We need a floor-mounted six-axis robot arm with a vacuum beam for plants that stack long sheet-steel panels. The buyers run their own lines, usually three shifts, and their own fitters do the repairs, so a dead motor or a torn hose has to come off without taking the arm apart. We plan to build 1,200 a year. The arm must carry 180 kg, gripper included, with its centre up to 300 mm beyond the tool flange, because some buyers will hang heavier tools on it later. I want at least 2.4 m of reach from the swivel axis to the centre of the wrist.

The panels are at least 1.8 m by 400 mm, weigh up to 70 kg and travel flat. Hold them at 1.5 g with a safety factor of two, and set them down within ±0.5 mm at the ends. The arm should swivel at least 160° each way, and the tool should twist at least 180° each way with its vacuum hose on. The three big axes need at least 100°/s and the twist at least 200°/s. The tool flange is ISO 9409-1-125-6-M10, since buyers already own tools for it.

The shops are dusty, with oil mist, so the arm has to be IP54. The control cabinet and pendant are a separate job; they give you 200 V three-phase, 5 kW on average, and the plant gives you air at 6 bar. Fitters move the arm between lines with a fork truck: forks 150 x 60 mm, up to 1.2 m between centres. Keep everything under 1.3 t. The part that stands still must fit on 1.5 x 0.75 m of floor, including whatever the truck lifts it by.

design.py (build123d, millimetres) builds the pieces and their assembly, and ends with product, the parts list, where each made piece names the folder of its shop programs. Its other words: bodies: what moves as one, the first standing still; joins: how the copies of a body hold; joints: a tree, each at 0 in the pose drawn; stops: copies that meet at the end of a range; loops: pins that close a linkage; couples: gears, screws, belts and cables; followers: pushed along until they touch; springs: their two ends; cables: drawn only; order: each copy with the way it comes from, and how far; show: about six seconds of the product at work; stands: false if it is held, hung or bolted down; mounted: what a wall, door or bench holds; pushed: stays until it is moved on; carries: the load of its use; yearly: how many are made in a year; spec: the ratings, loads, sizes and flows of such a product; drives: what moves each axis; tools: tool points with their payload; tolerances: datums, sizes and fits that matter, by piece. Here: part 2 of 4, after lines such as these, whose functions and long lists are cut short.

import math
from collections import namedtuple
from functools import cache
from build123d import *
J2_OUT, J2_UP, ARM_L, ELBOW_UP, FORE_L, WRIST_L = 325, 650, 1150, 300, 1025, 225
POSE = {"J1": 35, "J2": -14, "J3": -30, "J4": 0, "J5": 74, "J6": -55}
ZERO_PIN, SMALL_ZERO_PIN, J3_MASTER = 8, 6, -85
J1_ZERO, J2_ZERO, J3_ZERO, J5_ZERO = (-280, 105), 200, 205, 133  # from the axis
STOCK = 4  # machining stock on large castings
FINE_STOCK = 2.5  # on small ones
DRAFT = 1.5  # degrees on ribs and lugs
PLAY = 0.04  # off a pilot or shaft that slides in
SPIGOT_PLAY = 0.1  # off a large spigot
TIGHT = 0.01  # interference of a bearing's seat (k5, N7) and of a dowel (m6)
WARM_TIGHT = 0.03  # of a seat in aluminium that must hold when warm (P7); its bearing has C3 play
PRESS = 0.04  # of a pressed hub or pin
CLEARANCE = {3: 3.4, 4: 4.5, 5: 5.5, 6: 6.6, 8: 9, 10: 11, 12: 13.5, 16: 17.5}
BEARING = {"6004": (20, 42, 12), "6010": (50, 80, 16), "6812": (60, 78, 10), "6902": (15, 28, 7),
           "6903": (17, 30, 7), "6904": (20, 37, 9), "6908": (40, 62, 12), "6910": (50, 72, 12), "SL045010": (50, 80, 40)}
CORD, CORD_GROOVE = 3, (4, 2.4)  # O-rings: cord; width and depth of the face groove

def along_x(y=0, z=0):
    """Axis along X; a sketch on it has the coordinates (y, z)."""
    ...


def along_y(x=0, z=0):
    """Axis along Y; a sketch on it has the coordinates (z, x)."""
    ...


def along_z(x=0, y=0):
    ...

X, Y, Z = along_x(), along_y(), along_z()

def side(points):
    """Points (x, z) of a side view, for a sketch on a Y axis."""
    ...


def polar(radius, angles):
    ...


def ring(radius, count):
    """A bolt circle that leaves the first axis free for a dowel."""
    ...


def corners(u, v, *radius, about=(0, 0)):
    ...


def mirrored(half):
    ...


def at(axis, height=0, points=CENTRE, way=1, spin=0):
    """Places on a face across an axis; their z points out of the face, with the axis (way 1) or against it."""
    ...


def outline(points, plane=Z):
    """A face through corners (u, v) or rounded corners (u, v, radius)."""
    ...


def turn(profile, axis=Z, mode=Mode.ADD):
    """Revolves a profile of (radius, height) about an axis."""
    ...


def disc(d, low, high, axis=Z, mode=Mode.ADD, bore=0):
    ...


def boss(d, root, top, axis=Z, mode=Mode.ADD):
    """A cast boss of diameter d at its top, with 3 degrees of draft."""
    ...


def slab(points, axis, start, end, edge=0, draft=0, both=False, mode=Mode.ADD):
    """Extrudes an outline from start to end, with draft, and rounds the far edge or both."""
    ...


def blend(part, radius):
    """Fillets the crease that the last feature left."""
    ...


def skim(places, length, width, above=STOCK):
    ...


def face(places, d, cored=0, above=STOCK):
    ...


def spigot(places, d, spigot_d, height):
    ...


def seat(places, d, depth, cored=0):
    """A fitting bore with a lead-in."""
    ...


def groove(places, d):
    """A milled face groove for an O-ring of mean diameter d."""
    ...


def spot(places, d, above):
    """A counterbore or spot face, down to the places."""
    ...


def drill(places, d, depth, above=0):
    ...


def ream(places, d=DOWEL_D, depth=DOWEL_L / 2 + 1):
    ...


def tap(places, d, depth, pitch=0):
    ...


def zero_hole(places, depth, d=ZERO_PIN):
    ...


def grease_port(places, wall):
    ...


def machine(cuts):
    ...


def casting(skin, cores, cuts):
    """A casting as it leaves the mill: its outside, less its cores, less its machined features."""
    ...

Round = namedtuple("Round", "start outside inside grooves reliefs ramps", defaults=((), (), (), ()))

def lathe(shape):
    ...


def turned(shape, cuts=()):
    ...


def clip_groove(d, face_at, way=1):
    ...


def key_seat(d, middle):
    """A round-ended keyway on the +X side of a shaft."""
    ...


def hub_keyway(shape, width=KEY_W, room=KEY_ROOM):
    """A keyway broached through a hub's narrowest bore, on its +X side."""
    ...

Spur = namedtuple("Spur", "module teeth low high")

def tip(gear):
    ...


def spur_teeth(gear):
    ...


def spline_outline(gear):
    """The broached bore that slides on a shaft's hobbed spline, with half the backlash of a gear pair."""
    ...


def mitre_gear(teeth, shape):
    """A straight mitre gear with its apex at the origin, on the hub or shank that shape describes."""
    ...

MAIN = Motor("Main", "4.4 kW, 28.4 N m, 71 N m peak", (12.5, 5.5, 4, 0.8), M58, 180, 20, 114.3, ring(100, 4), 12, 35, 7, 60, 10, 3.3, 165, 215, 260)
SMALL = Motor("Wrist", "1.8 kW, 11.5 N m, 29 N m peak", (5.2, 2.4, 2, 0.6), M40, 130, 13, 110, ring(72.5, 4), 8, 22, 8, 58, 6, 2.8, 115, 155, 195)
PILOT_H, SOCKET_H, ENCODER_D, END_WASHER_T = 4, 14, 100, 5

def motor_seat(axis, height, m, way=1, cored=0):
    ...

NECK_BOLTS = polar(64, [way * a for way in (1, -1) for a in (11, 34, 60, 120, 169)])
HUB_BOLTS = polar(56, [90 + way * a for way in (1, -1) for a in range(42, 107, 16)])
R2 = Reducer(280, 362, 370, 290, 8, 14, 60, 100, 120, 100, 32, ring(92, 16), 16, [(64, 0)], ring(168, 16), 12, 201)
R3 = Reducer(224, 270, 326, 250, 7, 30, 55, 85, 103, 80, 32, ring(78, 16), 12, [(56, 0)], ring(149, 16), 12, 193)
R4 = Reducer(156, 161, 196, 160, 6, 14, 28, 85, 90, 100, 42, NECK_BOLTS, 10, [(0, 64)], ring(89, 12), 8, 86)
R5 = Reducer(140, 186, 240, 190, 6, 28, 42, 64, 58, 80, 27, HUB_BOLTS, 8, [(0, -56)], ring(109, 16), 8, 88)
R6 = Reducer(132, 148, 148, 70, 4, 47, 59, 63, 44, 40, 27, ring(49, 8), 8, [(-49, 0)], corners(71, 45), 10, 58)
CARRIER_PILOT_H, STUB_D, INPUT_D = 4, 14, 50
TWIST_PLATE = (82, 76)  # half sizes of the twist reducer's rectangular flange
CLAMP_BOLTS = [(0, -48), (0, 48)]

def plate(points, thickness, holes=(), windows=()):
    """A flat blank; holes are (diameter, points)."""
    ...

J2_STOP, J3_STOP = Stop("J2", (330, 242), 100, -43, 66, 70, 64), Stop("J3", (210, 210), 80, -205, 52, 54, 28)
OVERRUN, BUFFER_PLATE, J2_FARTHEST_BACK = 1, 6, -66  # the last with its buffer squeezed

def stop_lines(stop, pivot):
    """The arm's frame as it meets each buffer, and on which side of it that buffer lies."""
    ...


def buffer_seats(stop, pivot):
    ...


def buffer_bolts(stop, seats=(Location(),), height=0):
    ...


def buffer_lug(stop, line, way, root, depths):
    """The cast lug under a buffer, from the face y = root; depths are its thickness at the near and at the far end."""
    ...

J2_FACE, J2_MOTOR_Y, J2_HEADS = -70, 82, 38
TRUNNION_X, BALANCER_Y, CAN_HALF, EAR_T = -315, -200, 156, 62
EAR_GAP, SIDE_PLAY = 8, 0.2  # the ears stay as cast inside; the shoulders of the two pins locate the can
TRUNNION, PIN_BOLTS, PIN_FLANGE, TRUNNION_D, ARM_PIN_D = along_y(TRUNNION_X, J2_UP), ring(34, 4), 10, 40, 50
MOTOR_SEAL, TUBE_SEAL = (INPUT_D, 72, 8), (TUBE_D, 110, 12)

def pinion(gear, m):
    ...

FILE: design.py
# ---------------------------------------------------------------- balancer
# Its axis is z, from the trunnions toward the lower arm; the trunnions lie along x.
CRANK, CAN_BACK, CAN_NOSE, CAN_R, CAP_T = 160, -335, 310, 136, 15
ROD_D, ROD_THREAD, ROD_PITCH, EYE_L, EYE_W, EYE_R = 40, 27, 2, 100, 40, 54
EYE_BEARING = "SL045010"  # bears 150 kN at rest; a nipple on the eye's shoulder feeds its groove
PISTON_AT, PISTON_T, PISTON_STEP = -768, 10, 14  # from the arm's pin
Coil = namedtuple("Coil", "wire outer coils free seat foot hand", defaults=(0, 0, "right"))
# Together 95 N/mm: 15 kN with the arm upright, 28 kN and 4.5 kN m at full lean; the stress swings by 315 MPa, up to 660 at most.
# They are 2.9 and 4.6 diameters long, so neither buckles at any deflection (EN 13906-1); they lie 9 apart, and are wound in opposite hands.
COILS = {"Outer": Coil(26, 236, 8, 610, 176), "Inner": Coil(19, 166, 13, 670, 218, PISTON_STEP, "left")}
BUSH_FLANGE = (53, 2)
CAP_BOLTS, ROD_BUSH, TRUNNION_BUSH = ring(148, 8), (ROD_D, 44, 40), (TRUNNION_D, 44, 24)
PIN_X = J2_OUT - TRUNNION_X - CRANK * math.cos(math.radians(POSE["J2"]))
PIN_Z = CRANK * math.sin(math.radians(POSE["J2"]))
ROD_OUT = math.hypot(PIN_X, PIN_Z)
CAN_CUTS = [
    face(at(Z, CAN_BACK, way=-1), 324, 230), tap(at(Z, CAN_BACK, CAP_BOLTS, -1), 8, 20),
    face(at(Z, CAN_NOSE), 100, 30), seat(at(Z, CAN_NOSE), ROD_BUSH[1], 48, 32),
    *[cut for way in (1, -1) for cut in (face(at(X, way * CAN_HALF, way=way), 96), seat(at(X, way * CAN_HALF, way=way), *TRUNNION_BUSH[1:]))]]


@cache
def can_skin():
    with BuildPart() as part:
        back, nose = CAN_BACK - STOCK, CAN_NOSE + STOCK
        turn([(0, back), (158, back), (158, CAN_BACK + 14, 4), (CAN_R, CAN_BACK + 17, 6), (CAN_R, -66, 8), (142, -56, 8), (142, 56, 8), (CAN_R, 66, 8),
              (CAN_R, 172, 25), (58, 272, 20), (42, 280, 8), (40, nose), (0, nose)], Z.rotated((0, 0, 90)))
        for way in (1, -1):
            boss(80, way * 125, way * (CAN_HALF + STOCK), X)
            blend(part, 8)
    return part.part


@cache
def can_cores():
    seats = [(r, coil.seat, 2) for coil in COILS.values() for r in (coil.outer / 2 + 2.5, coil.outer / 2 - coil.wire + 1)]
    with BuildPart() as part:
        turn([(0, CAN_BACK - 60), (122, CAN_BACK - 56), (122, CAN_BACK + 12), (127, CAN_BACK + 15), (127, 166, 10),
              *seats, (38, 264, 8), (18, 264), (18, CAN_NOSE + 50), (0, CAN_NOSE + 52)])
    return part.part


def make_balancer_can():
    return casting(can_skin(), can_cores(), CAN_CUTS)


ROD_ENDS = (PISTON_AT - PISTON_T - 32, 35 - EYE_L)
ROD = Round(ROD_ENDS[0], [(ROD_THREAD, PISTON_AT), (ROD_D - PLAY, -EYE_L), (ROD_THREAD, ROD_ENDS[1])],
            grooves=[(24, PISTON_AT - 5, PISTON_AT), (24, -EYE_L, 5 - EYE_L)])
ROD_THREADS = [(ROD_THREAD, ROD_PITCH, ROD_ENDS[0], PISTON_AT - 5), (ROD_THREAD, ROD_PITCH, 5 - EYE_L, ROD_ENDS[1])]
PISTON = Round(-PISTON_T, [(COILS["Outer"].outer + 2, 0), *((c.outer - 2 * c.wire - 2, c.foot + PISTON_STEP) for c in COILS.values())],
               [(ROD_THREAD + 0.5, 0), (ROD_D, 2 * PISTON_STEP)])
EYE_OUTLINE = mirrored([(24, -EYE_L - STOCK), (24, -53, 30), (EYE_R, -23, EYE_R), (EYE_R, EYE_R, EYE_R)])
EYE_NIPPLE = [Rot(-135, 0, 0) * Pos(0, 0, EYE_R + 0.5)]
EYE_HOLES = [tap(EYE_NIPPLE, 8, 7, 1), drill(EYE_NIPPLE, 3, 17)]
EYE_CUTS = [seat(at(X, EYE_W / 2), BEARING[EYE_BEARING][1] - 2 * TIGHT, EYE_W + 1), skim(at(Z, -EYE_L, way=-1), 50, 56), tap(at(Z, -EYE_L, way=-1), ROD_THREAD, 39, ROD_PITCH)]
PIN_SHOULDER = BUSH_FLANGE[1] + SIDE_PLAY - EAR_GAP - EAR_T
TRUNNION_PIN = Round(PIN_SHOULDER - 25, [(TRUNNION_D - PLAY, PIN_SHOULDER), (ARM_PIN_D - PLAY, 0), (88, PIN_FLANGE)])
ARM_PIN = Round(-205, [(ARM_PIN_D - PLAY, 0), (88, PIN_FLANGE)])
PIN_CUTS = [drill(at(Z, PIN_FLANGE, PIN_BOLTS), CLEARANCE[8], PIN_FLANGE + 1)]
# With the arm upright, a long M12 screw in the middle of the cap takes the springs' force off the pins, and the balancer lifts off whole.
CAP_CUTS = [drill(at(Z, 0, CAP_BOLTS, -1), CLEARANCE[8], CAP_T + 1), tap(at(Z, way=-1), 12, CAP_T + 4)]


def cap_blank():
    return plate(corners(158, 158, 158), CAP_T)


def make_balancer_cap():
    with BuildPart() as part:
        add(cap_blank())
        machine(CAP_CUTS)
    return part.part


def make_balancer_rod():
    return turned(ROD)


def make_balancer_piston():
    return turned(PISTON)


def eye_forging():
    with BuildPart() as part:
        for way in (1, -1):
            slab(EYE_OUTLINE, X, 0, way * EYE_W / 2, edge=3, draft=5)
    return part.part


def make_rod_eye():
    return casting(eye_forging(), None, EYE_CUTS + EYE_HOLES)


def make_trunnion_pin():
    return turned(TRUNNION_PIN, PIN_CUTS)


def make_arm_pin():
    return turned(ARM_PIN, PIN_CUTS)


def fitted(coil):
    return coil.seat - coil.foot - ROD_OUT - PISTON_AT


def spring(coil, length):
    with BuildPart() as part:
        disc(coil.outer, 0, length, bore=coil.outer - 2 * coil.wire)
    return part.part


def make_outer_spring():
    return spring(COILS["Outer"], fitted(COILS["Outer"]))


def make_inner_spring():
    return spring(COILS["Inner"], fitted(COILS["Inner"]))


# ---------------------------------------------------------------- lower arm
ARM_OUTER, ARM_WALL, ARM_EDGE, J3_FACE = -335, 10, 26, -235
# height, inner side, half width
ARM_ROWS = [(0, -78, 200), (130, -80, 182), (300, -98, 146), (520, -136, 128), (720, -174, 117), (810, -196, 114),
            (905, -238, 113), (1010, -241, 121), (ARM_L, -241, 135)]
ARM_HEAD, ARM_CRANK = along_y(0, ARM_L), along_y(-CRANK, 0)
FOOT_HEADS, HEAD_HEADS, ARM_PAD, ARM_LUG = J2_FACE - 35, J3_FACE - 30, ARM_OUTER - 4, J3_STOP.y + J3_STOP.width / 2 - 2
CLAMPS, USER_PAD, HEAD_LUG = [(-30, 420), (-30, 790)], (-30, 880), ARM_L - J3_STOP.radii[0]
# An O-ring round each carrier's pilot keeps the reducer's grease off the face that carries the torque
ARM_CORDS = [(at(Y, J2_FACE), R2.pilot + 9), (at(ARM_HEAD, J3_FACE), R3.pilot + 9)]
ARM_CUTS = [
    face(at(Y, J2_FACE), 300), seat(at(Y, J2_FACE), R2.pilot, CARRIER_PILOT_H + 1), ream(at(Y, J2_FACE, R2.out_dowel)),
    face(at(ARM_HEAD, J3_FACE), 236), seat(at(ARM_HEAD, J3_FACE), R3.pilot, CARRIER_PILOT_H + 1), ream(at(ARM_HEAD, J3_FACE, R3.out_dowel)),
    *(groove(*cord) for cord in ARM_CORDS),
    drill(at(Y, J2_FACE, R2.out_bolts), CLEARANCE[16], 42), drill(at(ARM_HEAD, J3_FACE, R3.out_bolts), CLEARANCE[12], 36),
    spot(at(Y, FOOT_HEADS, R2.out_bolts, -1), 27, STOCK), spot(at(ARM_HEAD, HEAD_HEADS, R3.out_bolts, -1), 21, STOCK),
    face(at(ARM_CRANK, ARM_PAD, way=-1), 104), seat(at(ARM_CRANK, ARM_PAD, way=-1), ARM_PIN_D, 120, ARM_PIN_D - 0.4),
    face(at(ARM_CRANK, ARM_ROWS[0][1] - 8), 54, 48, 16), seat(at(ARM_CRANK, ARM_ROWS[0][1] - 8), ARM_PIN_D, 95, ARM_PIN_D - 0.4),
    tap(at(ARM_CRANK, ARM_PAD, PIN_BOLTS, -1), 8, 18),
    skim(at(Y, ARM_PAD, side(CLAMPS), -1), 50, 130),
    zero_hole(at(Y, -83, [(J2_ZERO, 0)]), 14), zero_hole(at(ARM_HEAD, ARM_LUG, [(-J3_ZERO, 0)]), 74),
    *[tap(at(along_y(*clamp), ARM_PAD, CLAMP_BOLTS, -1), 8, 24) for clamp in CLAMPS]]


def arm_row(z):
    """Inner side and half width at a height, on curves that pass through the rows without overshoot."""
    k = max(i for i, row in enumerate(ARM_ROWS[:-1]) if row[0] <= z)
    step, sizes = ARM_ROWS[k + 1][0] - ARM_ROWS[k][0], []
    t = (z - ARM_ROWS[k][0]) / step
    for column in (1, 2):
        rates = [0, *((b[column] - a[column]) / (b[0] - a[0]) for a, b in zip(ARM_ROWS, ARM_ROWS[1:])), 0]
        p, q = (2 * a * b / (a + b) if a * b > 0 else 0 for a, b in (rates[k:k + 2], rates[k + 1:k + 3]))
        sizes.append((1 - t) ** 2 * ((1 + 2 * t) * ARM_ROWS[k][column] + t * step * p) + t * t * ((3 - 2 * t) * ARM_ROWS[k + 1][column] + (t - 1) * step * q))
    return sizes


def arm_half_section(z, wall):
    """The front half of the arm's section; its sides lean in from the parting by the draft."""
    inner, half = arm_row(z)
    lean = (half - wall) * math.tan(math.radians(1.5))
    return [(0, ARM_OUTER + wall), (half - wall, ARM_OUTER + wall + lean, ARM_EDGE - wall), (half - wall, inner - wall - lean, ARM_EDGE - wall), (0, inner - wall)]


def arm_body(top, wall):
    sections = []
    for k in range(27):
        half = arm_half_section(top * k / 26, wall)
        sections.append(outline(half + [(-p[0], *p[1:]) for p in half[2:0:-1]], Z.offset(top * k / 26)))
    loft(sections)
    revolve(outline(arm_half_section(0, wall)), Axis.Y, 180)


def can_hollow(wall):
    """A hollow in the arm's back, which clears the balancer's shoulder while the buffer takes its stroke"""
    (z, x), = polar(TRUNNION_X - J2_OUT, [90 - J2_FARTHEST_BACK])
    r = CAN_R + 10 + wall
    turn([(0, -150), (r, -150), (r, 172 + wall / 2, 50), (r - 100, 300 + wall / 2), (0, 300 + wall / 2)],
         Plane((x, BALANCER_Y, z), (0, 1, 0), (-CRANK - x, 0, -z)), Mode.SUBTRACT)


@cache
def arm_skin():
    with BuildPart() as part:
        arm_body(ARM_L, 0)
        can_hollow(0)
        blend(part, 8)
        revolve(outline(arm_half_section(ARM_L, 0), Z.offset(ARM_L)), Axis((0, 0, ARM_L), (0, -1, 0)), 180)
        boss(284, -100, J2_FACE + STOCK, Y.rotated((0, 90, 0)))
        boss(212, -255, J3_FACE + STOCK, Plane((0, 0, ARM_L), (1, 0, 0), (0, 1, 0)))
        boss(92, ARM_OUTER + 40, ARM_PAD - STOCK, ARM_CRANK)
        lug, near, far = J2_STOP.lug, min(J2_STOP.radii) - J2_STOP.length / 2, max(J2_STOP.radii) + J2_STOP.length / 2
        chevron = [(0, far - 12, 10), *mirrored([(lug - 42, far - 32, 20), (lug - 36, near, 6), (lug, near, 6), (lug, far + 4, 8), (18, far + 32, 12)])]
        slab(side(chevron), Y, -124, J2_STOP.y + J2_STOP.width / 2 - 3, edge=4)  # meets the shoulder's buffers
        slab(corners(J3_STOP.length / 2, J3_STOP.lug, 6, about=(HEAD_LUG, 0)), Y, -246, ARM_LUG, edge=4)  # meets the elbow's buffers
        slab(side(corners(34, 14, 8, about=USER_PAD)), Y, ARM_OUTER + 6, ARM_PAD, edge=1, draft=3)
        for clamp in CLAMPS:
            slab(side(corners(60, 20, 8, about=clamp)), Y, ARM_OUTER + 6, ARM_PAD - STOCK, draft=3)
    return part.part


@cache
def arm_cores():
    with BuildPart() as part:
        arm_body(1015, ARM_WALL)
        can_hollow(ARM_WALL)
        boss(244, -70, FOOT_HEADS - 2, Y.rotated((0, 90, 0)), Mode.SUBTRACT)  # the foot's bolt flange
        disc(86, ARM_OUTER, -70, ARM_CRANK, Mode.SUBTRACT)  # the bosses of the balancer's pin
        for z, depth in ((255, 62), (335, 62), (HEAD_LUG - 14, 46)):  # ribs behind the lugs lead their load into the side walls
            slab(corners(depth, 7, 6, about=(round(arm_row(z)[0]), z)), X, -200, 200, mode=Mode.SUBTRACT)
        slab(side([(-110, -230), (-110, 170, 30), (-230, 260), (-230, -230)]), Y, BALANCER_Y - 23, BALANCER_Y + 23)  # slot for the rod
        slab(corners(50, 60, 40, about=(BALANCER_Y, -20)), X, 150, 240)  # front window
        disc(220, ARM_OUTER - 85, ARM_OUTER + 30, Y.rotated((0, 90, 0)))
        for z, start, end in ((470, -200, -80), (720, -230, -130), (580, ARM_OUTER - 85, -290), (945, ARM_OUTER - 85, -290)):
            disc(54, start, end, Plane((0, 0, z), (1, 0, 0), (0, 1, 0)))  # core prints
        turn([(0, -296), (30, -296, 6), (36, HEAD_HEADS - 2, 6), (100, HEAD_HEADS - 2, 8), (106, ARM_OUTER - 85), (0, ARM_OUTER - 85)],
             Plane((0, 0, ARM_L), (1, 0, 0), (0, 1, 0)))  # the head's dish
        slab([(-56, -86), (-56, 86), (-174, 0, 28)], ARM_HEAD, ARM_OUTER - 85, ARM_OUTER + 5, edge=3, draft=3)  # its tail
    return part.part


# Three pairs of holes by which the arm is bolted to the mill's table
ARM_HOLES = [drill(at(along_y(0, z), y, way=way), 9, 18) for z in (228, 650, 990) for y, way in ((ARM_OUTER, -1), (round(arm_row(z)[0]) + 3, 1))]
ARM_HOLES.append(drill(at(ARM_CRANK, ARM_PAD - STOCK, way=-1), ARM_PIN_D - 0.4, J2_FACE - ARM_PAD + 3 * STOCK))
ARM_HOLES.append(tap(at(along_y(*USER_PAD), ARM_PAD, [(0, -20), (0, 20)], -1), 6, 9))


def make_lower_arm():
    return casting(arm_skin(), arm_cores(), ARM_CUTS + ARM_HOLES)


# ---------------------------------------------------------------- elbow housing
FORE = along_x(0, ELBOW_UP)
J3_SEAT, J3_MOTOR_Y = J3_FACE + R3.seat, -100
PLATE_BACK, CASE_BACK, CASE_FRONT, CASE_HALF, CASE_TOP = 128, 150, 314, 135, 462
FORE_BOLTS, FORE_DOWEL, FORE_PILOT, FORE_FLANGE = ring(100, 12), [(100, 0)], 136, 19
PLATE_BOLTS = [(way * y, z) for way in (1, -1) for y, z in ((126, 14), (90, 108), (84, -126), (37, 150))] + [(0, -123)]
PLATE_DOWELS = [(-110, 68), (110, 68)]
J3_PIVOT = Rot(0, 180, 0)  # the lower arm points down from the elbow
SHAFT_BEARING_X, SHAFT_SEAL, SPIGOT_TOP, RETAINER_D, RETAINER_BOLTS = 250, (55, 72, 8), CASE_FRONT + 5, 82, ring(52, 4)
WEB_SIDE, TRAY_PAD, TRAY_PAD_AT = -172, -175, (218, 200)
TRAY_BOLTS = corners(38, 16, about=TRAY_PAD_AT)
EJECTOR_AT, EJECTOR_BOLTS = (262, 0), [(-72, -36), (-72, 36)]
ELBOW_PLUGS = at(Y, J3_MOTOR_Y - 1, [(-100, 0), (100, 0)])
GEAR_CASE_PLUGS = at(FORE, CASE_FRONT - 6, mirrored([(98, -93)]))
ELBOW_CUTS = [
    face(at(Y, J3_SEAT, way=-1), 340, 230), seat(at(Y, J3_SEAT, way=-1), R3.spigot_d, R3.spigot - R3.seat + 1, 236),
    tap(at(Y, J3_SEAT, R3.case_bolts, -1), 12, 28),
    skim(at(Y, TRAY_PAD, side([TRAY_PAD_AT]), -1), 70, 120), tap(at(Y, TRAY_PAD, side(TRAY_BOLTS), -1), 8, 21),
    zero_hole(at(Y, WEB_SIDE, polar(J3_ZERO, [180 + J3_MASTER]), -1), 10),
    skim(at(Y, J3_MOTOR_Y), 280, 190), *motor_seat(Y, J3_MOTOR_Y, MAIN, cored=50), seat(at(Y, J3_MOTOR_Y - PILOT_H), MOTOR_SEAL[1], 12, 50),
    *grease_port(ELBOW_PLUGS, 30),
    skim(at(FORE, CASE_BACK, [(0, 29)], -1), 284, 280), skim(at(FORE, CASE_BACK, [(18, -120)], -1), 260, 50),
    tap(at(FORE, CASE_BACK, PLATE_BOLTS, -1), 8, 20), ream(at(FORE, CASE_BACK, PLATE_DOWELS, -1)),
    face(at(FORE, SPIGOT_TOP), 150, 56), spigot(at(FORE, CASE_FRONT), 250, FORE_PILOT - SPIGOT_PLAY, SPIGOT_TOP - CASE_FRONT),
    seat(at(FORE, SPIGOT_TOP), RETAINER_D, 47, 62), seat(at(FORE, SPIGOT_TOP - 47), BEARING["6010"][1] - TIGHT, SPIGOT_TOP - 47 - SHAFT_BEARING_X, 62),
    tap(at(FORE, SPIGOT_TOP, RETAINER_BOLTS), 6, 16), ream(at(FORE, CASE_FRONT, FORE_DOWEL)),
    tap(at(FORE, CASE_FRONT, FORE_BOLTS), 10, 29.5), drill(at(Y, J3_SEAT, ring(152, 4), -1), 8, 60)]
APRON_BOLTS = side([(200, 154), (255, 154), (250, 56), (206, 12)])  # hold the casting down on the mill
ELBOW_HOLES = [drill(at(Y, CASE_HALF, APRON_BOLTS), 8, 22), drill(at(Y, WEB_SIDE, APRON_BOLTS, -1), 8, 54),
               tap(GEAR_CASE_PLUGS, 10, 12, 1), drill(GEAR_CASE_PLUGS, 9, 42), tap(at(along_z(*EJECTOR_AT), CASE_TOP, EJECTOR_BOLTS), 6, 14),
               tap(buffer_bolts(J3_STOP, buffer_seats(J3_STOP, J3_PIVOT)), 8, 22)]


@cache
def elbow_skin():
    with BuildPart() as part:
        back = CASE_BACK - STOCK
        slab(side([(60, 260), (308, 260), (308, 70, 120), (190, -85, 50), (60, -85)]), Y, -CASE_HALF, CASE_HALF, edge=24, both=True)  # apron
        slab(side([(0, 300), (320, 300), (320, 200), (back, 200), (back, 164), (153, 157), (153, 104, 10), (128, 80, 10), (128, -100), (0, -100)]),
             Y, -150, 150, mode=Mode.SUBTRACT)
        slab(mirrored([(CASE_HALF, -130), (CASE_HALF, 50, 60), (80, 159, 26)]), FORE, back, 308, edge=24)  # gear case
        slab([(-140, -80), (-140, -140), (-80, -140)], FORE, back, 153, mode=Mode.SUBTRACT)  # clear of the cutter under the disc
        turn([(0, J3_SEAT - STOCK), (164, J3_SEAT - STOCK), (166, -176), (174.5, -176, 5), (176, -128, 7), (140, -128, 10), (128, J3_MOTOR_Y + STOCK), (0, J3_MOTOR_Y + STOCK)], Y)
        web = [(60, 158), (154, 158, 25), (154, 255, 30), (282, 255, 30), (282, 55, 60), (165, -95, 80), (60, -150)]
        slab(side(web), Y, -CASE_HALF, -125)
        slab(side(web), Y, -CASE_HALF, WEB_SIDE, edge=12, draft=DRAFT)  # carries J3's moment from the disc up to the gear case
        turn([(0, 270), (120, 270), (118, CASE_FRONT + STOCK), (73, CASE_FRONT + STOCK), (72, SPIGOT_TOP + STOCK), (0, SPIGOT_TOP + STOCK)], FORE)
        blend(part, 8)
        slab(corners(52, 52, 12, about=(225, 0)), Z, 450, CASE_TOP, draft=3)
        blend(part, 2)
        slab(side([(302, 140), (313, 154, 4), (313, 166, 4), (302, 168)]), Y, -108, 108, edge=2, both=True)  # ledge under the forearm
        slab(side(corners(49, 26, 8, about=TRAY_PAD_AT)), Y, WEB_SIDE + 6, TRAY_PAD - STOCK, draft=3)
        front, rear = stop_lines(J3_STOP, J3_PIVOT)
        slab([(160, -10), (262, 66, 14), (262, 142, 20), (60, 158)], Plane(rear[0] * Y.location), -130, WEB_SIDE, edge=5, draft=DRAFT, both=True)  # carries the rear lug
        blend(part, 4)
        for line in (front, rear):
            buffer_lug(J3_STOP, *line, WEB_SIDE + 6, (62, 50))
            blend(part, 4)
        for angle in (110, 155, 200):  # ribs on the disc's motor side
            slab([(-132, 126), (-102, 126), (-126, 168, 4), (-132, 168)], Plane(Rot(0, -angle, 0) * X.location), -5, 5, edge=2, both=True)
        slab([(-132, 124), (J3_MOTOR_Y + STOCK, 124), (J3_MOTOR_Y + STOCK, 180, 20), (-132, 270)], Plane(Rot(0, -58, 0) * X.location), -8, 8)  # rib behind the rear lug
    return part.part


@cache
def elbow_cores():
    with BuildPart() as part:
        slab(mirrored([(117, -112, 44), (116, 34, 40), (60, 138, 20)]), FORE, 110, 276, edge=12)  # gear case
        boss(108, 280, SHAFT_BEARING_X - 8, FORE, Mode.SUBTRACT)
        disc(70, 230, 350, FORE)
        slab(side([(80, 68), (126, 68), (167, 92), (167, 172, 14), (294, 172, 14), (294, 75, 106), (183, -71, 36), (80, -71)]), Y, -92, 121, edge=10)  # behind the apron
        slab(side([(184, 169, 12), (291, 169, 12), (291, 78, 100), (184, -60, 10)]), Y, -80, -121)
        slab(side([(138, 58, 12), (200, 58), (200, -20), (180, -52, 12), (138, -52, 12)]), Y, -80, -130, edge=6)
        turn([(0, -210), (119, -210), (121, J3_SEAT - STOCK), (121, -153), (108, -153), (106, -128, 3), (48, -128), (42, -122), (28, -122), (27, -70), (0, -70)], Y)  # for the reducer
    return part.part


def make_elbow_housing():
    return casting(elbow_skin(), elbow_cores(), ELBOW_CUTS + ELBOW_HOLES)


# ---------------------------------------------------------------- wrist drives behind the elbow
# The wheels lie close behind each other: at peak torque the farthest pinion loads its motor like 890 N at the shaft's end, of 980 N allowed.
WHEEL_TEETH = {"J4": Spur(2, 50, 188, 202), "J5": Spur(2, 50, 170, 184), "J6": Spur(2, 50, 152, 166)}
PINION_TEETH = {axis: Spur(2, 40, g.low - PLATE_BACK - 1, g.high - PLATE_BACK + 1) for axis, g in WHEEL_TEETH.items()}
MOTOR_ANGLE = {"J4": 90, "J5": 218, "J6": 322}
MOTOR_AT = dict(zip(MOTOR_ANGLE, polar(WHEEL_TEETH["J4"].teeth + PINION_TEETH["J4"].teeth, MOTOR_ANGLE.values())))
PLATE_T, PLATE_HEADS = CASE_BACK - PLATE_BACK, 9
WAVE_BORE, WAVE_D, WAVE_T, WAVE_H = 24.7, 29.6, 0.4, 1.5  # preloads the bearing that floats in the plate
PLATE_SEAT = BEARING["6903"][2] + WAVE_H
PLATE_OUTLINE = mirrored([(137, -138, 40), (137, 50, 60), (81, 162, 24)])
PLATE_CUTS = [
    *[cut for p in MOTOR_AT.values() for cut in (*motor_seat(along_z(*p), 0, SMALL, -1), seat(at(along_z(*p), PILOT_H, way=-1), 88, PLATE_T - PILOT_H + 0.5))],
    spot(at(Z, PLATE_HEADS, PLATE_BOLTS, -1), 14, PLATE_HEADS), drill(at(Z, PLATE_HEADS, PLATE_BOLTS, -1), CLEARANCE[8], PLATE_T - PLATE_HEADS + 0.5),
    seat(at(Z, PLATE_T), BEARING["6903"][1] + TIGHT, PLATE_SEAT), ream(at(Z, PLATE_T, PLATE_DOWELS))]
# The J4 shaft's bearing is clamped in the housing. The J5 wheel runs in the J4 wheel; the J6 shaft runs in the J5 wheel and in the motor plate.
J6_BEARING_X, J5_BEARING_X = 167, WHEEL_TEETH["J4"].low
WHEELS = {
    "J4": Round(J5_BEARING_X, [(104, 202), (84, 210), (62, SHAFT_BEARING_X)], [(72 - TIGHT, 200), (66, 203), (48, SHAFT_BEARING_X)]),
    "J5": Round(J6_BEARING_X, [(56, 170), (104, 184), (57, J5_BEARING_X), (50 + TIGHT, 201)], [(42 - TIGHT, 179), (34, 201)]),
    "J6": Round(CASE_BACK + 1, [(36, 152), (104, 166), (29, J6_BEARING_X)], [(20 - TIGHT, J6_BEARING_X)])}
# The three concentric shafts, measured along the forearm from the elbow; keys are (diameter, middle).
# They are drawn tubes, straightened to 0.3, with 2 mm between them; the innermost whirls above 5700 rpm, and runs at 2560.
# Each is located at the elbow, and floats in the wrist: J4 on a key, J5 and J6 in splines.
BEND_SPLINE, TWIST_SPLINE = Spur(1, 33, FORE_L - 150, FORE_L - 130), Spur(0.6, 23, 131, 151)
SPLINE_DEPTH, HOB_RUN_OUT, BULKHEAD = 22, 14, (718, 732)  # the blind broach ends in a relief, where its chips part
SEAL_RAMPS = (290, 712, 744)  # the outer shaft is relieved between its two tracks: a seal touches only their ground lands and ramps on its way
# It is nitrided, which leaves it straight and gives those tracks the hardness that DIN 3760 asks under a fast lip
SHAFTS = {
    "J4": Round(204, [(48 + PRESS, SHAFT_BEARING_X + 1), (50 + TIGHT, SHAFT_BEARING_X + 16), (SHAFT_SEAL[0], SEAL_RAMPS[0]), (51, SEAL_RAMPS[1]),
                      (SHAFT_SEAL[0], SEAL_RAMPS[2]), (48 - PLAY, 784)], [(40, 784)], ramps=SEAL_RAMPS),
    "J5": Round(180, [(34 + PRESS / 2, 201), (36, BEND_SPLINE.low - HOB_RUN_OUT), (tip(BEND_SPLINE), BEND_SPLINE.high), (30 - PLAY, FORE_L - 118)],
                [(26, FORE_L - 118)], [(30, BEND_SPLINE.low - HOB_RUN_OUT, BEND_SPLINE.low)]),
    "J6": Round(143, [(17 + TIGHT, CASE_BACK), (20 + TIGHT, 179), (22, FORE_L - 130)], [(12, FORE_L - 162), (12.8, FORE_L - 130)],
                reliefs=[(16, FORE_L - 157, FORE_L - 150)])}
SHAFT_KEYS = {"J4": [(48, 228), (48, 765)], "J5": [(34, 190.5)], "J6": [(20, 159)]}
TWIST_SOCKET = (SHAFTS["J6"].outside[-1][1] - SPLINE_DEPTH, SHAFTS["J6"].outside[-1][1])
# The retainer's flange stands 0.3 off the housing, so that its screws clamp the bearing's outer ring
RETAINER_TOP = SPIGOT_TOP + 8
RETAINER = Round(SHAFT_BEARING_X + 16, [(79, 275), (RETAINER_D - PLAY, SPIGOT_TOP + 0.3), (118, RETAINER_TOP)], [(SHAFT_SEAL[1], 280), (64, RETAINER_TOP)])
RETAINER_CUTS = [drill(at(Z, RETAINER_TOP, RETAINER_BOLTS), CLEARANCE[6], 9)]


def make_bearing_retainer():
    return turned(RETAINER, RETAINER_CUTS)


def make_motor_plate():
    with BuildPart() as part:
        slab(PLATE_OUTLINE, Z, 0, PLATE_T)
        machine(PLATE_CUTS)
    return part.part


def wheel(axis):
    with BuildPart() as part:
        lathe(WHEELS[axis])
        spur_teeth(WHEEL_TEETH[axis])
        hub_keyway(WHEELS[axis])
    return part.part


def shaft(axis):
    with BuildPart() as part:
        lathe(SHAFTS[axis])
        for key in SHAFT_KEYS[axis]:
            key_seat(*key)
        if axis == "J5":
            spur_teeth(BEND_SPLINE)
        if axis == "J6":
            slab(spline_outline(TWIST_SPLINE), Z, *TWIST_SOCKET, mode=Mode.SUBTRACT)
    return part.part


def make_j4_pinion():
    return pinion(PINION_TEETH["J4"], SMALL)


def make_j5_pinion():
    return pinion(PINION_TEETH["J5"], SMALL)


def make_j6_pinion():
    return pinion(PINION_TEETH["J6"], SMALL)


def make_j4_wheel():
    return wheel("J4")


def make_j5_wheel():
    return wheel("J5")


def make_j6_wheel():
    return wheel("J6")


def make_j4_shaft():
    return shaft("J4")


def make_j5_shaft():
    return shaft("J5")


def make_j6_shaft():
    return shaft("J6")

# ---------------------------------------------------------------- forearm: z along it from the elbow, y up
NECK_BACK = -175
J4_FACE = FORE_L + NECK_BACK
J4_SEAT, FORE_CLIP, FORE_CLIP_UP = J4_FACE - R4.seat, (-26, 740), 106
FOREARM_ENDS = [face(at(Z, CASE_FRONT, way=-1), 236), seat(at(Z, CASE_FRONT, way=-1), FORE_PILOT, 7, 128),
                face(at(Z, J4_SEAT), 200), seat(at(Z, J4_SEAT), R4.spigot_d, R4.spigot - R4.seat + 1, 152)]
FOREARM_RIMS = (116, 98)  # radii at the elbow and at the wrist
WASHER_FACE = spigot(at(Z, CASE_FRONT + FORE_FLANGE), 236, 176, STOCK - 1)
BULKHEAD_SEAT = seat(at(Z, BULKHEAD[1]), SHAFT_SEAL[1], SHAFT_SEAL[2] + 1, 64)  # its seal closes the grease room of the roll reducer
SIDE_PAD, TOP_PAD = (73, 600), (80, 440)  # for a user's fittings: from the axis, and along it
FOREARM_PLUGS = [place for way in (1, -1) for place in at(X, way * 99, [(0, 747)], way)]
FOREARM_HOLES = [drill(at(Z, CASE_FRONT, FORE_BOLTS, -1), CLEARANCE[10], FORE_FLANGE + 1), ream(at(Z, CASE_FRONT, FORE_DOWEL, -1)),
                 tap(at(Z, J4_SEAT, R4.case_bolts), 8, 19)]
FOREARM_CUTS = [face(at(along_y(*FORE_CLIP), FORE_CLIP_UP), 40), tap(at(along_y(*FORE_CLIP), FORE_CLIP_UP), 6, 14), *grease_port(FOREARM_PLUGS, 25),
                zero_hole(at(Y, 98, [(J4_SEAT - 14, 0)]), 8, SMALL_ZERO_PIN), tap(at(along_y(0, TOP_PAD[1]), TOP_PAD[0], mirrored([(22, 0)])), 6, 9),
                *(tap(at(X, way * SIDE_PAD[0], mirrored([(16, SIDE_PAD[1])]), way), 6, 9) for way in (1, -1))]


@cache
def forearm_skin():
    with BuildPart() as part:
        back, front, flange = CASE_FRONT - STOCK, J4_SEAT + STOCK, CASE_FRONT + FORE_FLANGE - 1
        wide, slim = FOREARM_RIMS
        turn([(0, back), (wide, back), (wide, flange + STOCK, 3), (91, flange + STOCK), (90, flange), (80, flange, 10), (73, 440, 400), (66, 615, 120),
              (94, 725, 60), (slim, 785, 100), (slim, front), (0, front)], Z.rotated((0, 0, -90)))
        boss(26, 82, FORE_CLIP_UP + STOCK, along_y(*FORE_CLIP))
        blend(part, 6)
        for way in (1, -1):
            slab(corners(26, 14, 6, about=(0, SIDE_PAD[1])), X, way * 60, way * SIDE_PAD[0], edge=2, draft=3)
            blend(part, 6)
        slab(corners(36, 14, 6, about=(TOP_PAD[1], 0)), Y, 66, TOP_PAD[0], edge=2, draft=3)
        blend(part, 3)
        for port in FOREARM_PLUGS:
            turn([(0, -12), (17, -12), (11, 1, 3), (0, 2)], Plane(port))
    return part.part


@cache
def forearm_cores():
    with BuildPart() as part:
        turn([(0, CASE_FRONT - 60), (64, CASE_FRONT - 58), (64, 440), (57, 617, 120), (76, 700, 40), (76, BULKHEAD[0], 6),
              *((BULKHEAD_SEAT.inner / 2, z) for z in BULKHEAD), (76, BULKHEAD[1], 6), (76, J4_SEAT + 58), (0, J4_SEAT + 60)])
    return part.part


def make_forearm():
    return casting(forearm_skin(), forearm_cores(), [*FOREARM_ENDS, WASHER_FACE, BULKHEAD_SEAT, *FOREARM_HOLES, *FOREARM_CUTS])


# ---------------------------------------------------------------- wrist neck, about the wrist centre
NECK_FLANGE, J5_FACE, HUB_FLANGE, HUB_LEFT, SHIM_T = 15, -56, 12, 46, 0.5
CARTRIDGE_D, CARTRIDGE_SEAT, CARTRIDGE_BOLTS, CROSS_D, CROSS_BOLTS = 77, NECK_BACK + 4, ring(44, 6), 56, ring(35.5, 4)
NECK_LUG, NECK_PLUG = 86, at(X, 54)


def cross_seat(axis, depth):
    return [seat(at(axis, HUB_LEFT), CROSS_D, depth, 48), tap(at(axis, HUB_LEFT, CROSS_BOLTS), 4, 9)]


# Both sides of the flange are turned, and stay bare: on hardened washers its ten screws stretch 0.094 at 43 kN, settle by 0.01, and then hold 3700 N m; J4's peak is 2400
NECK_FACES = [face(at(X, NECK_BACK, way=-1), 180, 64, FINE_STOCK), spigot(at(X, NECK_BACK + NECK_FLANGE), 180, 106, FINE_STOCK + 2)]
NECK_CUTS = [
    seat(at(X, NECK_BACK, way=-1), R4.pilot, CARTRIDGE_SEAT - NECK_BACK, 68),
    seat(at(X, CARTRIDGE_SEAT, way=-1), CARTRIDGE_D, 68, 68), tap(at(X, CARTRIDGE_SEAT, CARTRIDGE_BOLTS, -1), 4, 10),
    *grease_port(NECK_PLUG, 16), zero_hole(at(Y, -49, side([(-J5_ZERO, 0)]), -1), 5),
    drill(at(X, NECK_BACK, NECK_BOLTS, -1), CLEARANCE[10], NECK_FLANGE + 3), ream(at(X, NECK_BACK, R4.out_dowel, -1)),
    face(at(Y, J5_FACE, way=-1), 144, 62, FINE_STOCK), seat(at(Y, J5_FACE, way=-1), BEARING["6010"][1] - TIGHT, 12.1, 68), seat(at(Y, J5_FACE + 12.1, way=-1), 76, 8, 68),
    drill(at(Y, J5_FACE, HUB_BOLTS, -1), CLEARANCE[8], HUB_FLANGE + 3), ream(at(Y, J5_FACE, R5.out_dowel, -1)),
    face(at(Y, HUB_LEFT), 100, 44, FINE_STOCK), *cross_seat(Y, 18), spot(at(Y, J5_FACE + HUB_FLANGE, HUB_BOLTS), 14, FINE_STOCK)]
NECK_HOLES = [zero_hole(at(along_z(NECK_BACK + 8), NECK_LUG), 8, SMALL_ZERO_PIN), tap(at(along_z(NECK_BACK + 8), NECK_LUG, [(0, -13), (0, 13)]), 5, 8)]


@cache
def neck_skin():
    with BuildPart() as part:
        back, flange, right = NECK_BACK - FINE_STOCK, NECK_BACK + NECK_FLANGE + FINE_STOCK, J5_FACE - FINE_STOCK
        turn([(0, right), (67, right), (67, J5_FACE + HUB_FLANGE + 1, 3), (48.5, J5_FACE + HUB_FLANGE + 1), (47.5, HUB_LEFT + FINE_STOCK), (0, HUB_LEFT + FINE_STOCK)], Y)
        turn([(0, back), (80, back), (80, flange, 3), (49.5, flange, 3.5), (46, -90, 200), (45.5, -5), (0, -5)], X.rotated((90, 0, 0)))
        blend(part, 1.5)
        turn([(0, 30), (30, 30), (28, 52, 8), (0, 57)], X)  # nose
        blend(part, 6)
        for way in (1, -1):
            slab(corners(22, 14, 4, about=(0, way * (NECK_LUG - 14))), X, NECK_BACK + 1, flange + 0.5, edge=2)  # lugs for the zero gauge
            blend(part, 3)
    return part.part


@cache
def neck_cores():
    with BuildPart() as part:
        turn([(0, -85), (35.5, -85), (35.5, -38), (40, -37), (40, 30, 6), (25.5, 30), (25.5, 75), (0, 75)], Y)
        turn([(0, NECK_BACK - 35), (36, NECK_BACK - 35), (36, -108), (39, -104), (39, -28), (34, -10), (0, -10)], X.rotated((90, 0, 0)))
    return part.part


def make_wrist_neck():
    return casting(neck_skin(), neck_cores(), NECK_FACES + NECK_CUTS + NECK_HOLES)


# Mitre gears and cartridges, measured from the apex
BIG_MITRE, SMALL_MITRE = 20, 14
# The shim under each cartridge is picked from 0.3 to 0.7 in steps of 0.05; one step changes the backlash by 0.026
CARTRIDGE_FLANGE = SHIM_T - CARTRIDGE_SEAT
CARTRIDGE_HEADS, CARTRIDGE_END = CARTRIDGE_FLANGE + 3, CARTRIDGE_FLANGE + 7
NECK_CARTRIDGE = Round(41, [(73, 106), (CARTRIDGE_D - PLAY, CARTRIDGE_FLANGE), (R4.pilot - PLAY, CARTRIDGE_END)],
                       [(62 - TIGHT, 53), (55, 110), (62 - TIGHT, 122), (64, CARTRIDGE_END)])
NECK_CARTRIDGE_CUTS = [spot(at(Z, CARTRIDGE_HEADS, CARTRIDGE_BOLTS), 8, 4), drill(at(Z, CARTRIDGE_HEADS, CARTRIDGE_BOLTS), CLEARANCE[4], 4)]
BEND_PINION = Round(39, [(48, 41), (40 + TIGHT, 150)], [(28 - TIGHT, 40), (24, 105), (28 - TIGHT, 112), (30, 127), (31.2, 150)],
                    [clip_groove(40, 122)], [(36, 125.5, 131)])
BEND_SOCKET = (BEND_PINION.outside[-1][1] - SPLINE_DEPTH, BEND_PINION.outside[-1][1])
BEND_WHEEL = Round(39, [(60, 44), (50 + TIGHT, 60)], [(STUB_D, 60)])
TWIST_NECK = (12, TWIST_SPLINE.low - HOB_RUN_OUT, TWIST_SPLINE.low)
TWIST_PINION = Round(29, [(20, 33), (15 + TIGHT, TWIST_NECK[1] + 2), (14.8, TWIST_SPLINE.high), (12, 159)], (), [clip_groove(15, 112), TWIST_NECK])
CROSS_KEY = (20, 85)
CROSS_MITRE = Round(29, [(26, 31), (20 + TIGHT, 76), (20 - PLAY / 2, 98)], (), [clip_groove(20, 94)])
TWIST_WHEEL = Round(29, [(26, 48)], [(STUB_D, 48)])
# An O-ring on the lower cartridge's nose closes the gear cheek's grease room; on the upper one the groove stays empty, outside the seal's lip
CROSS_NOSE, CROSS_CORD_AT = 60, 59
CROSS_CARTRIDGE = Round(31, [(48, 37), (CROSS_D - PLAY, HUB_LEFT + SHIM_T), (82, 56), (CROSS_NOSE, 76)], [(37 - TIGHT, 40), (31, 67), (37 - TIGHT, 76)],
                        [(CROSS_NOSE - 2 * CORD_GROOVE[1], CROSS_CORD_AT - CORD_GROOVE[0] / 2, CROSS_CORD_AT + CORD_GROOVE[0] / 2)])
CROSS_HEADS = 51.5
CROSS_CARTRIDGE_CUTS = [spot(at(Z, CROSS_HEADS, CROSS_BOLTS), 8, 4.5), drill(at(Z, CROSS_HEADS, CROSS_BOLTS), CLEARANCE[4], 6)]


def make_neck_cartridge():
    return turned(NECK_CARTRIDGE, NECK_CARTRIDGE_CUTS)


def make_cross_cartridge():
    return turned(CROSS_CARTRIDGE, CROSS_CARTRIDGE_CUTS)


def make_neck_shim():
    with BuildPart() as part:
        disc(R4.pilot - 1, 0, SHIM_T, bore=CARTRIDGE_D + 1)
        machine([drill(at(Z, SHIM_T, CARTRIDGE_BOLTS), CLEARANCE[4], 1)])
    return part.part


def make_cross_shim():
    with BuildPart() as part:
        disc(82, 0, SHIM_T, bore=CROSS_D + 1)
        machine([drill(at(Z, SHIM_T, CROSS_BOLTS), CLEARANCE[4], 1)])
    return part.part


def make_bend_pinion():
    with BuildPart() as part:
        mitre_gear(BIG_MITRE, BEND_PINION)
        slab(spline_outline(BEND_SPLINE), Z, *BEND_SOCKET, mode=Mode.SUBTRACT)
    return part.part


def make_bend_wheel():
    with BuildPart() as part:
        mitre_gear(BIG_MITRE, BEND_WHEEL)
        hub_keyway(BEND_WHEEL)
    return part.part


def make_twist_pinion():
    with BuildPart() as part:
        mitre_gear(SMALL_MITRE, TWIST_PINION)
        spur_teeth(TWIST_SPLINE)
    return part.part


def make_cross_mitre():
    with BuildPart() as part:
        mitre_gear(SMALL_MITRE, CROSS_MITRE)
        key_seat(*CROSS_KEY)
    return part.part


def make_twist_wheel():
    with BuildPart() as part:
        mitre_gear(SMALL_MITRE, TWIST_WHEEL)
        hub_keyway(TWIST_WHEEL)
    return part.part


# ---------------------------------------------------------------- wrist fork: the flange lies toward -z
CHEEK_TEETH = Spur(2, 26, 80, 94)
CHEEK_STEP = CHEEK_TEETH.module * CHEEK_TEETH.teeth
IDLER, LOWER = along_y(0, -CHEEK_STEP), along_y(0, -2 * CHEEK_STEP)
FLANGE_T = 18
J6_FACE = FLANGE_T - WRIST_L
YOKE_LOW, YOKE_RIGHT, YOKE_LEFT = J6_FACE + R6.seat, J5_FACE - R5.seat, 57
CHEEK_FLOOR, CHEEK_TOP, COVER_HEADS, COVER_TOP, CUP_OUT = 78, 100, 105, 112, -136
# Six M12 screws hold 2600 N m by friction between the round cheek and the yoke; J5's peak asks 1830
TONGUE_BOLTS, TONGUE_DOWELS, TONGUE_HEADS = side(mirrored([(70, -117), (54, -135), (11, -135)])), side(mirrored([(32, -135)])), -114
CHEEK_BOLTS, CHEEK_HEADS = side(mirrored([(52, -106), (42, -135)])), 88
COVER_BOLTS = side(mirrored([(40, 86), (76, 20), (65, -75), (22, -139)]))
FORK_CLIP = (30, -114)
COVER_BOSS, COVER_BOSS_TOP = (0, -18), COVER_TOP + 3
IDLER_PIN_D, IDLER_IN_COVER = 12, 6
CUP_PLUG, COVER_PLUG = at(Y, CUP_OUT, side([(0, -50)]), -1), at(along_y(*COVER_BOSS), COVER_BOSS_TOP, [(-8, 0)])
YOKE_PLUG = at(X, TWIST_PLATE[0] - 1, [(-13, -136)])
YOKE_CUTS = [
    skim(at(Z, YOKE_LOW, [(0, -20)], -1), 174, 170), seat(at(Z, YOKE_LOW, way=-1), R6.spigot_d, 5, 56),
    tap(at(Z, YOKE_LOW, R6.case_bolts, -1), 10, 16),
    *grease_port(YOKE_PLUG, 64), zero_hole(at(X, TWIST_PLATE[0], [(0, -136)]), 8, SMALL_ZERO_PIN),
    skim(at(Y, YOKE_RIGHT, side([(0, -122)]), -1), 70, 180), tap(at(Y, YOKE_RIGHT, TONGUE_BOLTS, -1), 12, 22), ream(at(Y, YOKE_RIGHT, TONGUE_DOWELS, -1)),
    skim(at(Y, YOKE_LEFT, side([(0, -106)])), 96, 174), face(at(LOWER, HUB_LEFT), 84, 44, YOKE_LEFT - HUB_LEFT), *cross_seat(LOWER, 18),
    tap(at(Y, YOKE_LEFT, CHEEK_BOLTS), 8, 17)]
CUP_CUTS = [
    skim(at(Y, YOKE_RIGHT), 310, 256, FINE_STOCK), seat(at(Y, YOKE_RIGHT), R5.spigot_d, R5.spigot - R5.seat + 1, 180),
    tap(at(Y, YOKE_RIGHT, R5.case_bolts), 8, 19), ream(at(Y, YOKE_RIGHT, TONGUE_DOWELS)),
    drill(at(Y, YOKE_RIGHT, TONGUE_BOLTS), CLEARANCE[12], 30), zero_hole(at(Y, YOKE_RIGHT, [(J5_ZERO, 0)]), 19),
    spot(at(Y, TONGUE_HEADS, TONGUE_BOLTS, -1), 20, 14)]
CUP_HOLES = [tap(CUP_PLUG, 10, 14, 1)]
CHEEK_SEAL = (60, 80, 8)
CHEEK_CUTS = [
    skim(at(Y, YOKE_LEFT, side([(0, -25)]), -1), 256, 184, FINE_STOCK), seat(at(Y, YOKE_LEFT, way=-1), CHEEK_SEAL[1], CHEEK_SEAL[2] + 0.5, 66),
    seat(at(Y, YOKE_LEFT + CHEEK_SEAL[2] + 0.5, way=-1), BEARING["6812"][1] - WARM_TIGHT, 10.5, 66), seat(at(LOWER, YOKE_LEFT, way=-1), 60.04, 24, 50),
    skim(at(Y, CHEEK_TOP, side([(0, -25)])), 256, 184, FINE_STOCK),
    face(at(IDLER, CHEEK_FLOOR), tip(CHEEK_TEETH) + 5, 0, FINE_STOCK), ream(at(IDLER, CHEEK_FLOOR), IDLER_PIN_D, 15),
    spot(at(Y, CHEEK_HEADS, CHEEK_BOLTS), 14, CHEEK_TOP - CHEEK_HEADS), drill(at(Y, CHEEK_HEADS, CHEEK_BOLTS), CLEARANCE[8], CHEEK_HEADS - YOKE_LEFT + 1),
    tap(at(Y, CHEEK_TOP, COVER_BOLTS), 6, 13)]
COVER_CUTS = [
    skim(at(Y, CHEEK_TOP, side([(0, -25)]), -1), 256, 184, FINE_STOCK),
    spot(at(Y, COVER_HEADS, COVER_BOLTS), 22, COVER_TOP - COVER_HEADS), drill(at(Y, COVER_HEADS, COVER_BOLTS), CLEARANCE[6], 6),
    tap(COVER_PLUG, 10, 17.5, 1), tap(at(along_y(*FORK_CLIP), COVER_TOP), 6, 14.5), tap(at(Y, COVER_TOP, side(mirrored([(30, 20)]))), 5, 6),
    ream(at(IDLER, CHEEK_TOP, way=-1), IDLER_PIN_D, IDLER_IN_COVER)]


def cheek_outline(grow=0):
    return side(mirrored([(56 + grow, -147 - grow, 12), (85 + grow, -25, 60), (85 + grow, 52, 30), (48 + grow, 95 + grow, 25)]))


@cache
def yoke_skin():
    with BuildPart() as part:
        low, right, left = YOKE_LOW - STOCK, YOKE_RIGHT - STOCK, YOKE_LEFT + STOCK
        for way in (1, -1):
            slab([(right, low), (left, low), (left, -92), (27, -92, 8), (27, -122, 6), (right, -122)], X, 0, way * TWIST_PLATE[0], draft=1.2)
            slab(side([(way * 33, -126), (way * TWIST_PLATE[0], -98, 5), (way * TWIST_PLATE[0], -126)]), Y, right, -64)  # horn for the outer screw
            slab(side([(way * 56, -88), (way * 90, -88), (way * 90, -128), (way * 76, -123, 10)]), Y, 10, left + 1, mode=Mode.SUBTRACT)
        turn([(0, -26), (34, -22, 22), (36, 20, 6), (41, 28, 4), (41, HUB_LEFT + FINE_STOCK), (0, HUB_LEFT + FINE_STOCK)], LOWER.rotated((0, 180, 0)))
        blend(part, 2)
        turn([(0, -130), (52, -130), (39, -118, 10), (33, -100, 12), (0, -92)], Z.rotated((0, 0, 90)))
        blend(part, 1)
    return part.part


@cache
def yoke_cores():
    with BuildPart() as part:
        turn([(0, YOKE_LOW - 30), (30, YOKE_LOW - 30), (30, -117, 5), (14, -103), (0, -103)])
        turn([(0, -6), (28.5, -4, 12), (28.5, 29), (25.5, 30), (25.5, 85), (0, 85)], LOWER)
    return part.part


def make_wrist_yoke():
    return casting(yoke_skin(), yoke_cores(), YOKE_CUTS)


@cache
def round_cheek_skin():
    with BuildPart() as part:
        inner = YOKE_RIGHT + FINE_STOCK
        turn([(0, inner), (122, inner), (118, CUP_OUT, 12), (0, CUP_OUT)], Y)
        slab(side(mirrored([(74, YOKE_LOW, 12), (102, -56)])), Y, inner, -126, edge=5, draft=3)  # tongue
        blend(part, 4)
        slab(side([(-45, 105), (45, 105), (0, 154, 14)]), Y, inner, -114, edge=3, draft=3)  # lug for the zero pin
        blend(part, 4)
    return part.part


def round_cheek_core():
    with BuildPart() as part:
        turn([(0, -75), (92, -75), (93, YOKE_RIGHT + FINE_STOCK), (91, -125, 3), (0, -125)], Y)
    return part.part


def make_round_cheek():
    return casting(round_cheek_skin(), round_cheek_core(), CUP_CUTS + CUP_HOLES)


@cache
def gear_cheek_skin():
    with BuildPart() as part:
        slab(cheek_outline(), Y, CHEEK_TOP + FINE_STOCK, YOKE_LEFT - FINE_STOCK, draft=1.5)
        for way in (1, -1):  # two rebates for the vise
            slab([(way * x, YOKE_LEFT + y) for x, y in ((72, -6), (72.4, 4), (100, 4), (100, -6))], Z, -160, 110, mode=Mode.SUBTRACT)
    return part.part


def gear_cheek_core():
    with BuildPart() as part:
        room = side(mirrored([(32, -135.5, 31), (33, -85, 20), (68, -25, 40), (68, 46, 20), (38, 78, 15)]))
        for end in (CHEEK_FLOOR + 1.5, CHEEK_TOP + 20):
            slab(room, Y, CHEEK_TOP + FINE_STOCK, end, draft=2)
        boss(70, CHEEK_FLOOR + 2, 45, Y)
        boss(52, CHEEK_FLOOR + 2, 45, LOWER)
    return part.part


def make_gear_cheek():
    return casting(gear_cheek_skin(), gear_cheek_core(), CHEEK_CUTS)


@cache
def cheek_cover_skin():
    with BuildPart() as part:
        slab(cheek_outline(), Y, CHEEK_TOP - FINE_STOCK, COVER_TOP - 4, edge=4, draft=3)
        slab(cheek_outline(-16), Y, COVER_TOP - 5, COVER_TOP, edge=1, draft=3)
        slab(side(corners(12, 22, 11, about=COVER_BOSS)), Y, COVER_TOP - 1, COVER_BOSS_TOP, edge=1, draft=3)
        blend(part, 1.5)
    return part.part


def make_cheek_cover():
    return casting(cheek_cover_skin(), None, COVER_CUTS)


CHEEK_GEAR = Round(76, [(27, CHEEK_TEETH.low), (tip(CHEEK_TEETH), CHEEK_TEETH.high)], [(20, CHEEK_TEETH.high)])
# A rib between its two bearings locates the idler; its pin is a light press in the cheek, and the cover bears its other end and keeps it in
IDLER_RIB, IDLER_TOP = (87, 89), 96
IDLER_GEAR = Round(CHEEK_TEETH.low, [(tip(CHEEK_TEETH), CHEEK_TEETH.high), (40, IDLER_TOP)], [(28 - TIGHT, IDLER_RIB[0]), (25, IDLER_RIB[1]), (28 - TIGHT, IDLER_TOP)])
IDLER_PIN = Round(CHEEK_FLOOR - 14, [(IDLER_PIN_D + 0.025, CHEEK_FLOOR), (20, CHEEK_TEETH.low), (15 + TIGHT, CHEEK_TOP - 1),
                                     (IDLER_PIN_D - PLAY / 2, CHEEK_TOP + IDLER_IN_COVER)], (), [clip_groove(15, IDLER_TOP)])
# Tool face to ISO 9409-1-125-6-M10: register 160 h8, recess 80 H7, pin 10 H7
TOOL_BOLTS, TOOL_DOWEL, TOOL_PILOT, TOOL_D = ring(62.5, 6), [(62.5, 0)], 80, 160
TOOL_FLANGE = Round(0, [(TOOL_D - PLAY, 13), (148, FLANGE_T)], [(TOOL_PILOT, 8), (R6.pilot, FLANGE_T)])
TOOL_FLANGE_CUTS = [spot(at(Z, 9, R6.out_bolts, -1), 14, 9), drill(at(Z, 9, R6.out_bolts, -1), CLEARANCE[8], 10),
                    tap(at(Z, 0, TOOL_BOLTS, -1), 10, FLANGE_T + 3.5), ream(at(Z, 0, TOOL_DOWEL, -1)), ream(at(Z, FLANGE_T, R6.out_dowel))]
TOOL_FLANGE_HOLES = [zero_hole(at(X, TOOL_D / 2, [(0, 6.5)]), 6, SMALL_ZERO_PIN)]


def make_cheek_gear():
    with BuildPart() as part:
        lathe(CHEEK_GEAR)
        spur_teeth(CHEEK_TEETH)
        hub_keyway(CHEEK_GEAR)
    return part.part


def make_idler_gear():
    with BuildPart() as part:
        lathe(IDLER_GEAR)
        spur_teeth(CHEEK_TEETH)
    return part.part


def make_idler_pin():
    return turned(IDLER_PIN)


def make_tool_flange():
    return turned(TOOL_FLANGE, TOOL_FLANGE_CUTS + TOOL_FLANGE_HOLES)


# ---------------------------------------------------------------- harness tray on the elbow
TRAY_T, TRAY_R, TRAY_FRONT, TRAY_LOW, TRAY_OUT = 6, 8, 300, 146, -520  # the shelf passes 11 over the cast rim of the arm's head
TRAY_FOLD = TRAY_T + TRAY_R
FOLD_X, FOLD_Y, FOLD_Z = TRAY_FRONT - TRAY_FOLD, TRAY_PAD - TRAY_FOLD, TRAY_LOW + TRAY_FOLD  # where the two bends begin and end
FACE_FOLD, TAB_FOLD = (FOLD_Y - 12, TRAY_OUT), (FOLD_X - 12, 140)
TRAY_FACE = [(FACE_FOLD[0], FOLD_Z), (FACE_FOLD[0], FOLD_Z + 20), (-145, FOLD_Z + 20, 4), (-145, 262, 4), (TRAY_OUT, 232, 4), (TRAY_OUT, FOLD_Z)]
TRAY_TAB = [(TAB_FOLD[0], FOLD_Z), (TAB_FOLD[0], 232, 8), (TAB_FOLD[1] + 24, 232, 12), (TAB_FOLD[1], FOLD_Z + 24, 12), (TAB_FOLD[1], FOLD_Z)]
TRAY_SHELF = [(FOLD_X, FACE_FOLD[0]), (TAB_FOLD[0], FACE_FOLD[0], 6), (TAB_FOLD[0], FOLD_Y), (TAB_FOLD[1], FOLD_Y), (TAB_FOLD[1], -232, 30), (-46, -322, 20), (-46, -370, 10),
              (FOLD_X - 30, TRAY_OUT, 20), (FOLD_X, TRAY_OUT)]
TRAY_CLAMP = (20, -346)
TRAY_CLAMP_BOLTS = [(TRAY_CLAMP[0] + x, TRAY_CLAMP[1] + y) for x, y in side(CLAMP_BOLTS)]


def make_harness_tray():
    with BuildPart() as part:
        slab(TRAY_SHELF, Z, TRAY_LOW, TRAY_LOW + TRAY_T)
        slab(TRAY_FACE, X, TRAY_FRONT - TRAY_T, TRAY_FRONT)
        slab(side(TRAY_TAB), Y, TRAY_PAD, TRAY_PAD - TRAY_T)
        edges = [[(a, TRAY_LOW), (b, TRAY_LOW), (b, TRAY_LOW + TRAY_T), (a, TRAY_LOW + TRAY_T)] for a, b in (FACE_FOLD, TAB_FOLD)]
        revolve(outline(edges[0], X.offset(FOLD_X)), Axis((FOLD_X, 0, FOLD_Z), (0, -1, 0)), 90)
        revolve(outline(side(edges[1]), Y.offset(FOLD_Y)), Axis((0, FOLD_Y, FOLD_Z), (1, 0, 0)), 90)
        machine([drill(at(Y, TRAY_PAD, side(TRAY_BOLTS)) + at(Z, TRAY_LOW + TRAY_T, TRAY_CLAMP_BOLTS), CLEARANCE[8], TRAY_T)])
    return part.part


# ---------------------------------------------------------------- vacuum beam, from the flange face
ADAPTER_L, ADAPTER_FLANGE, TOP_T, STRAP_T = 95, 14, 20, 15
RAIL_L, RAIL_W, RAIL_H, RAIL_Y = 1600, 30, 60, 30
SLOT_W, SLOT_LIP, SLOT_ROOM, SLOT_DEEP = 8.2, 2.2, 16.5, 9  # slot 8 of the 30 series
RAIL_TOP = -ADAPTER_L - TOP_T
RAIL_MID, RAIL_FACE = RAIL_TOP - RAIL_H / 2, RAIL_Y + RAIL_W / 2
CUP_PITCH, CUP_ROW, CUPS_A_ROW, CUP_D = 240, 140, 7, 80
SPOOL_BOLTS, SPOOL_HEADS, STRAP_X, STRAP_Y = ring(40, 6), 12.5, 110, 52
# A pilot centres the beam; two dowels clock it and bear J6's peak torque without friction, at 19 kN each
SPOOL_PILOT, SPOOL_PILOT_H, SPOOL_DOWELS = 54, 4, mirrored([(40, 0)])
ADAPTER = Round(-ADAPTER_L - SPOOL_PILOT_H, [(SPOOL_PILOT - PLAY, -ADAPTER_L), (104, -ADAPTER_FLANGE), (TOOL_D, 0), (TOOL_PILOT - PLAY, 5)], [(45, 5)])
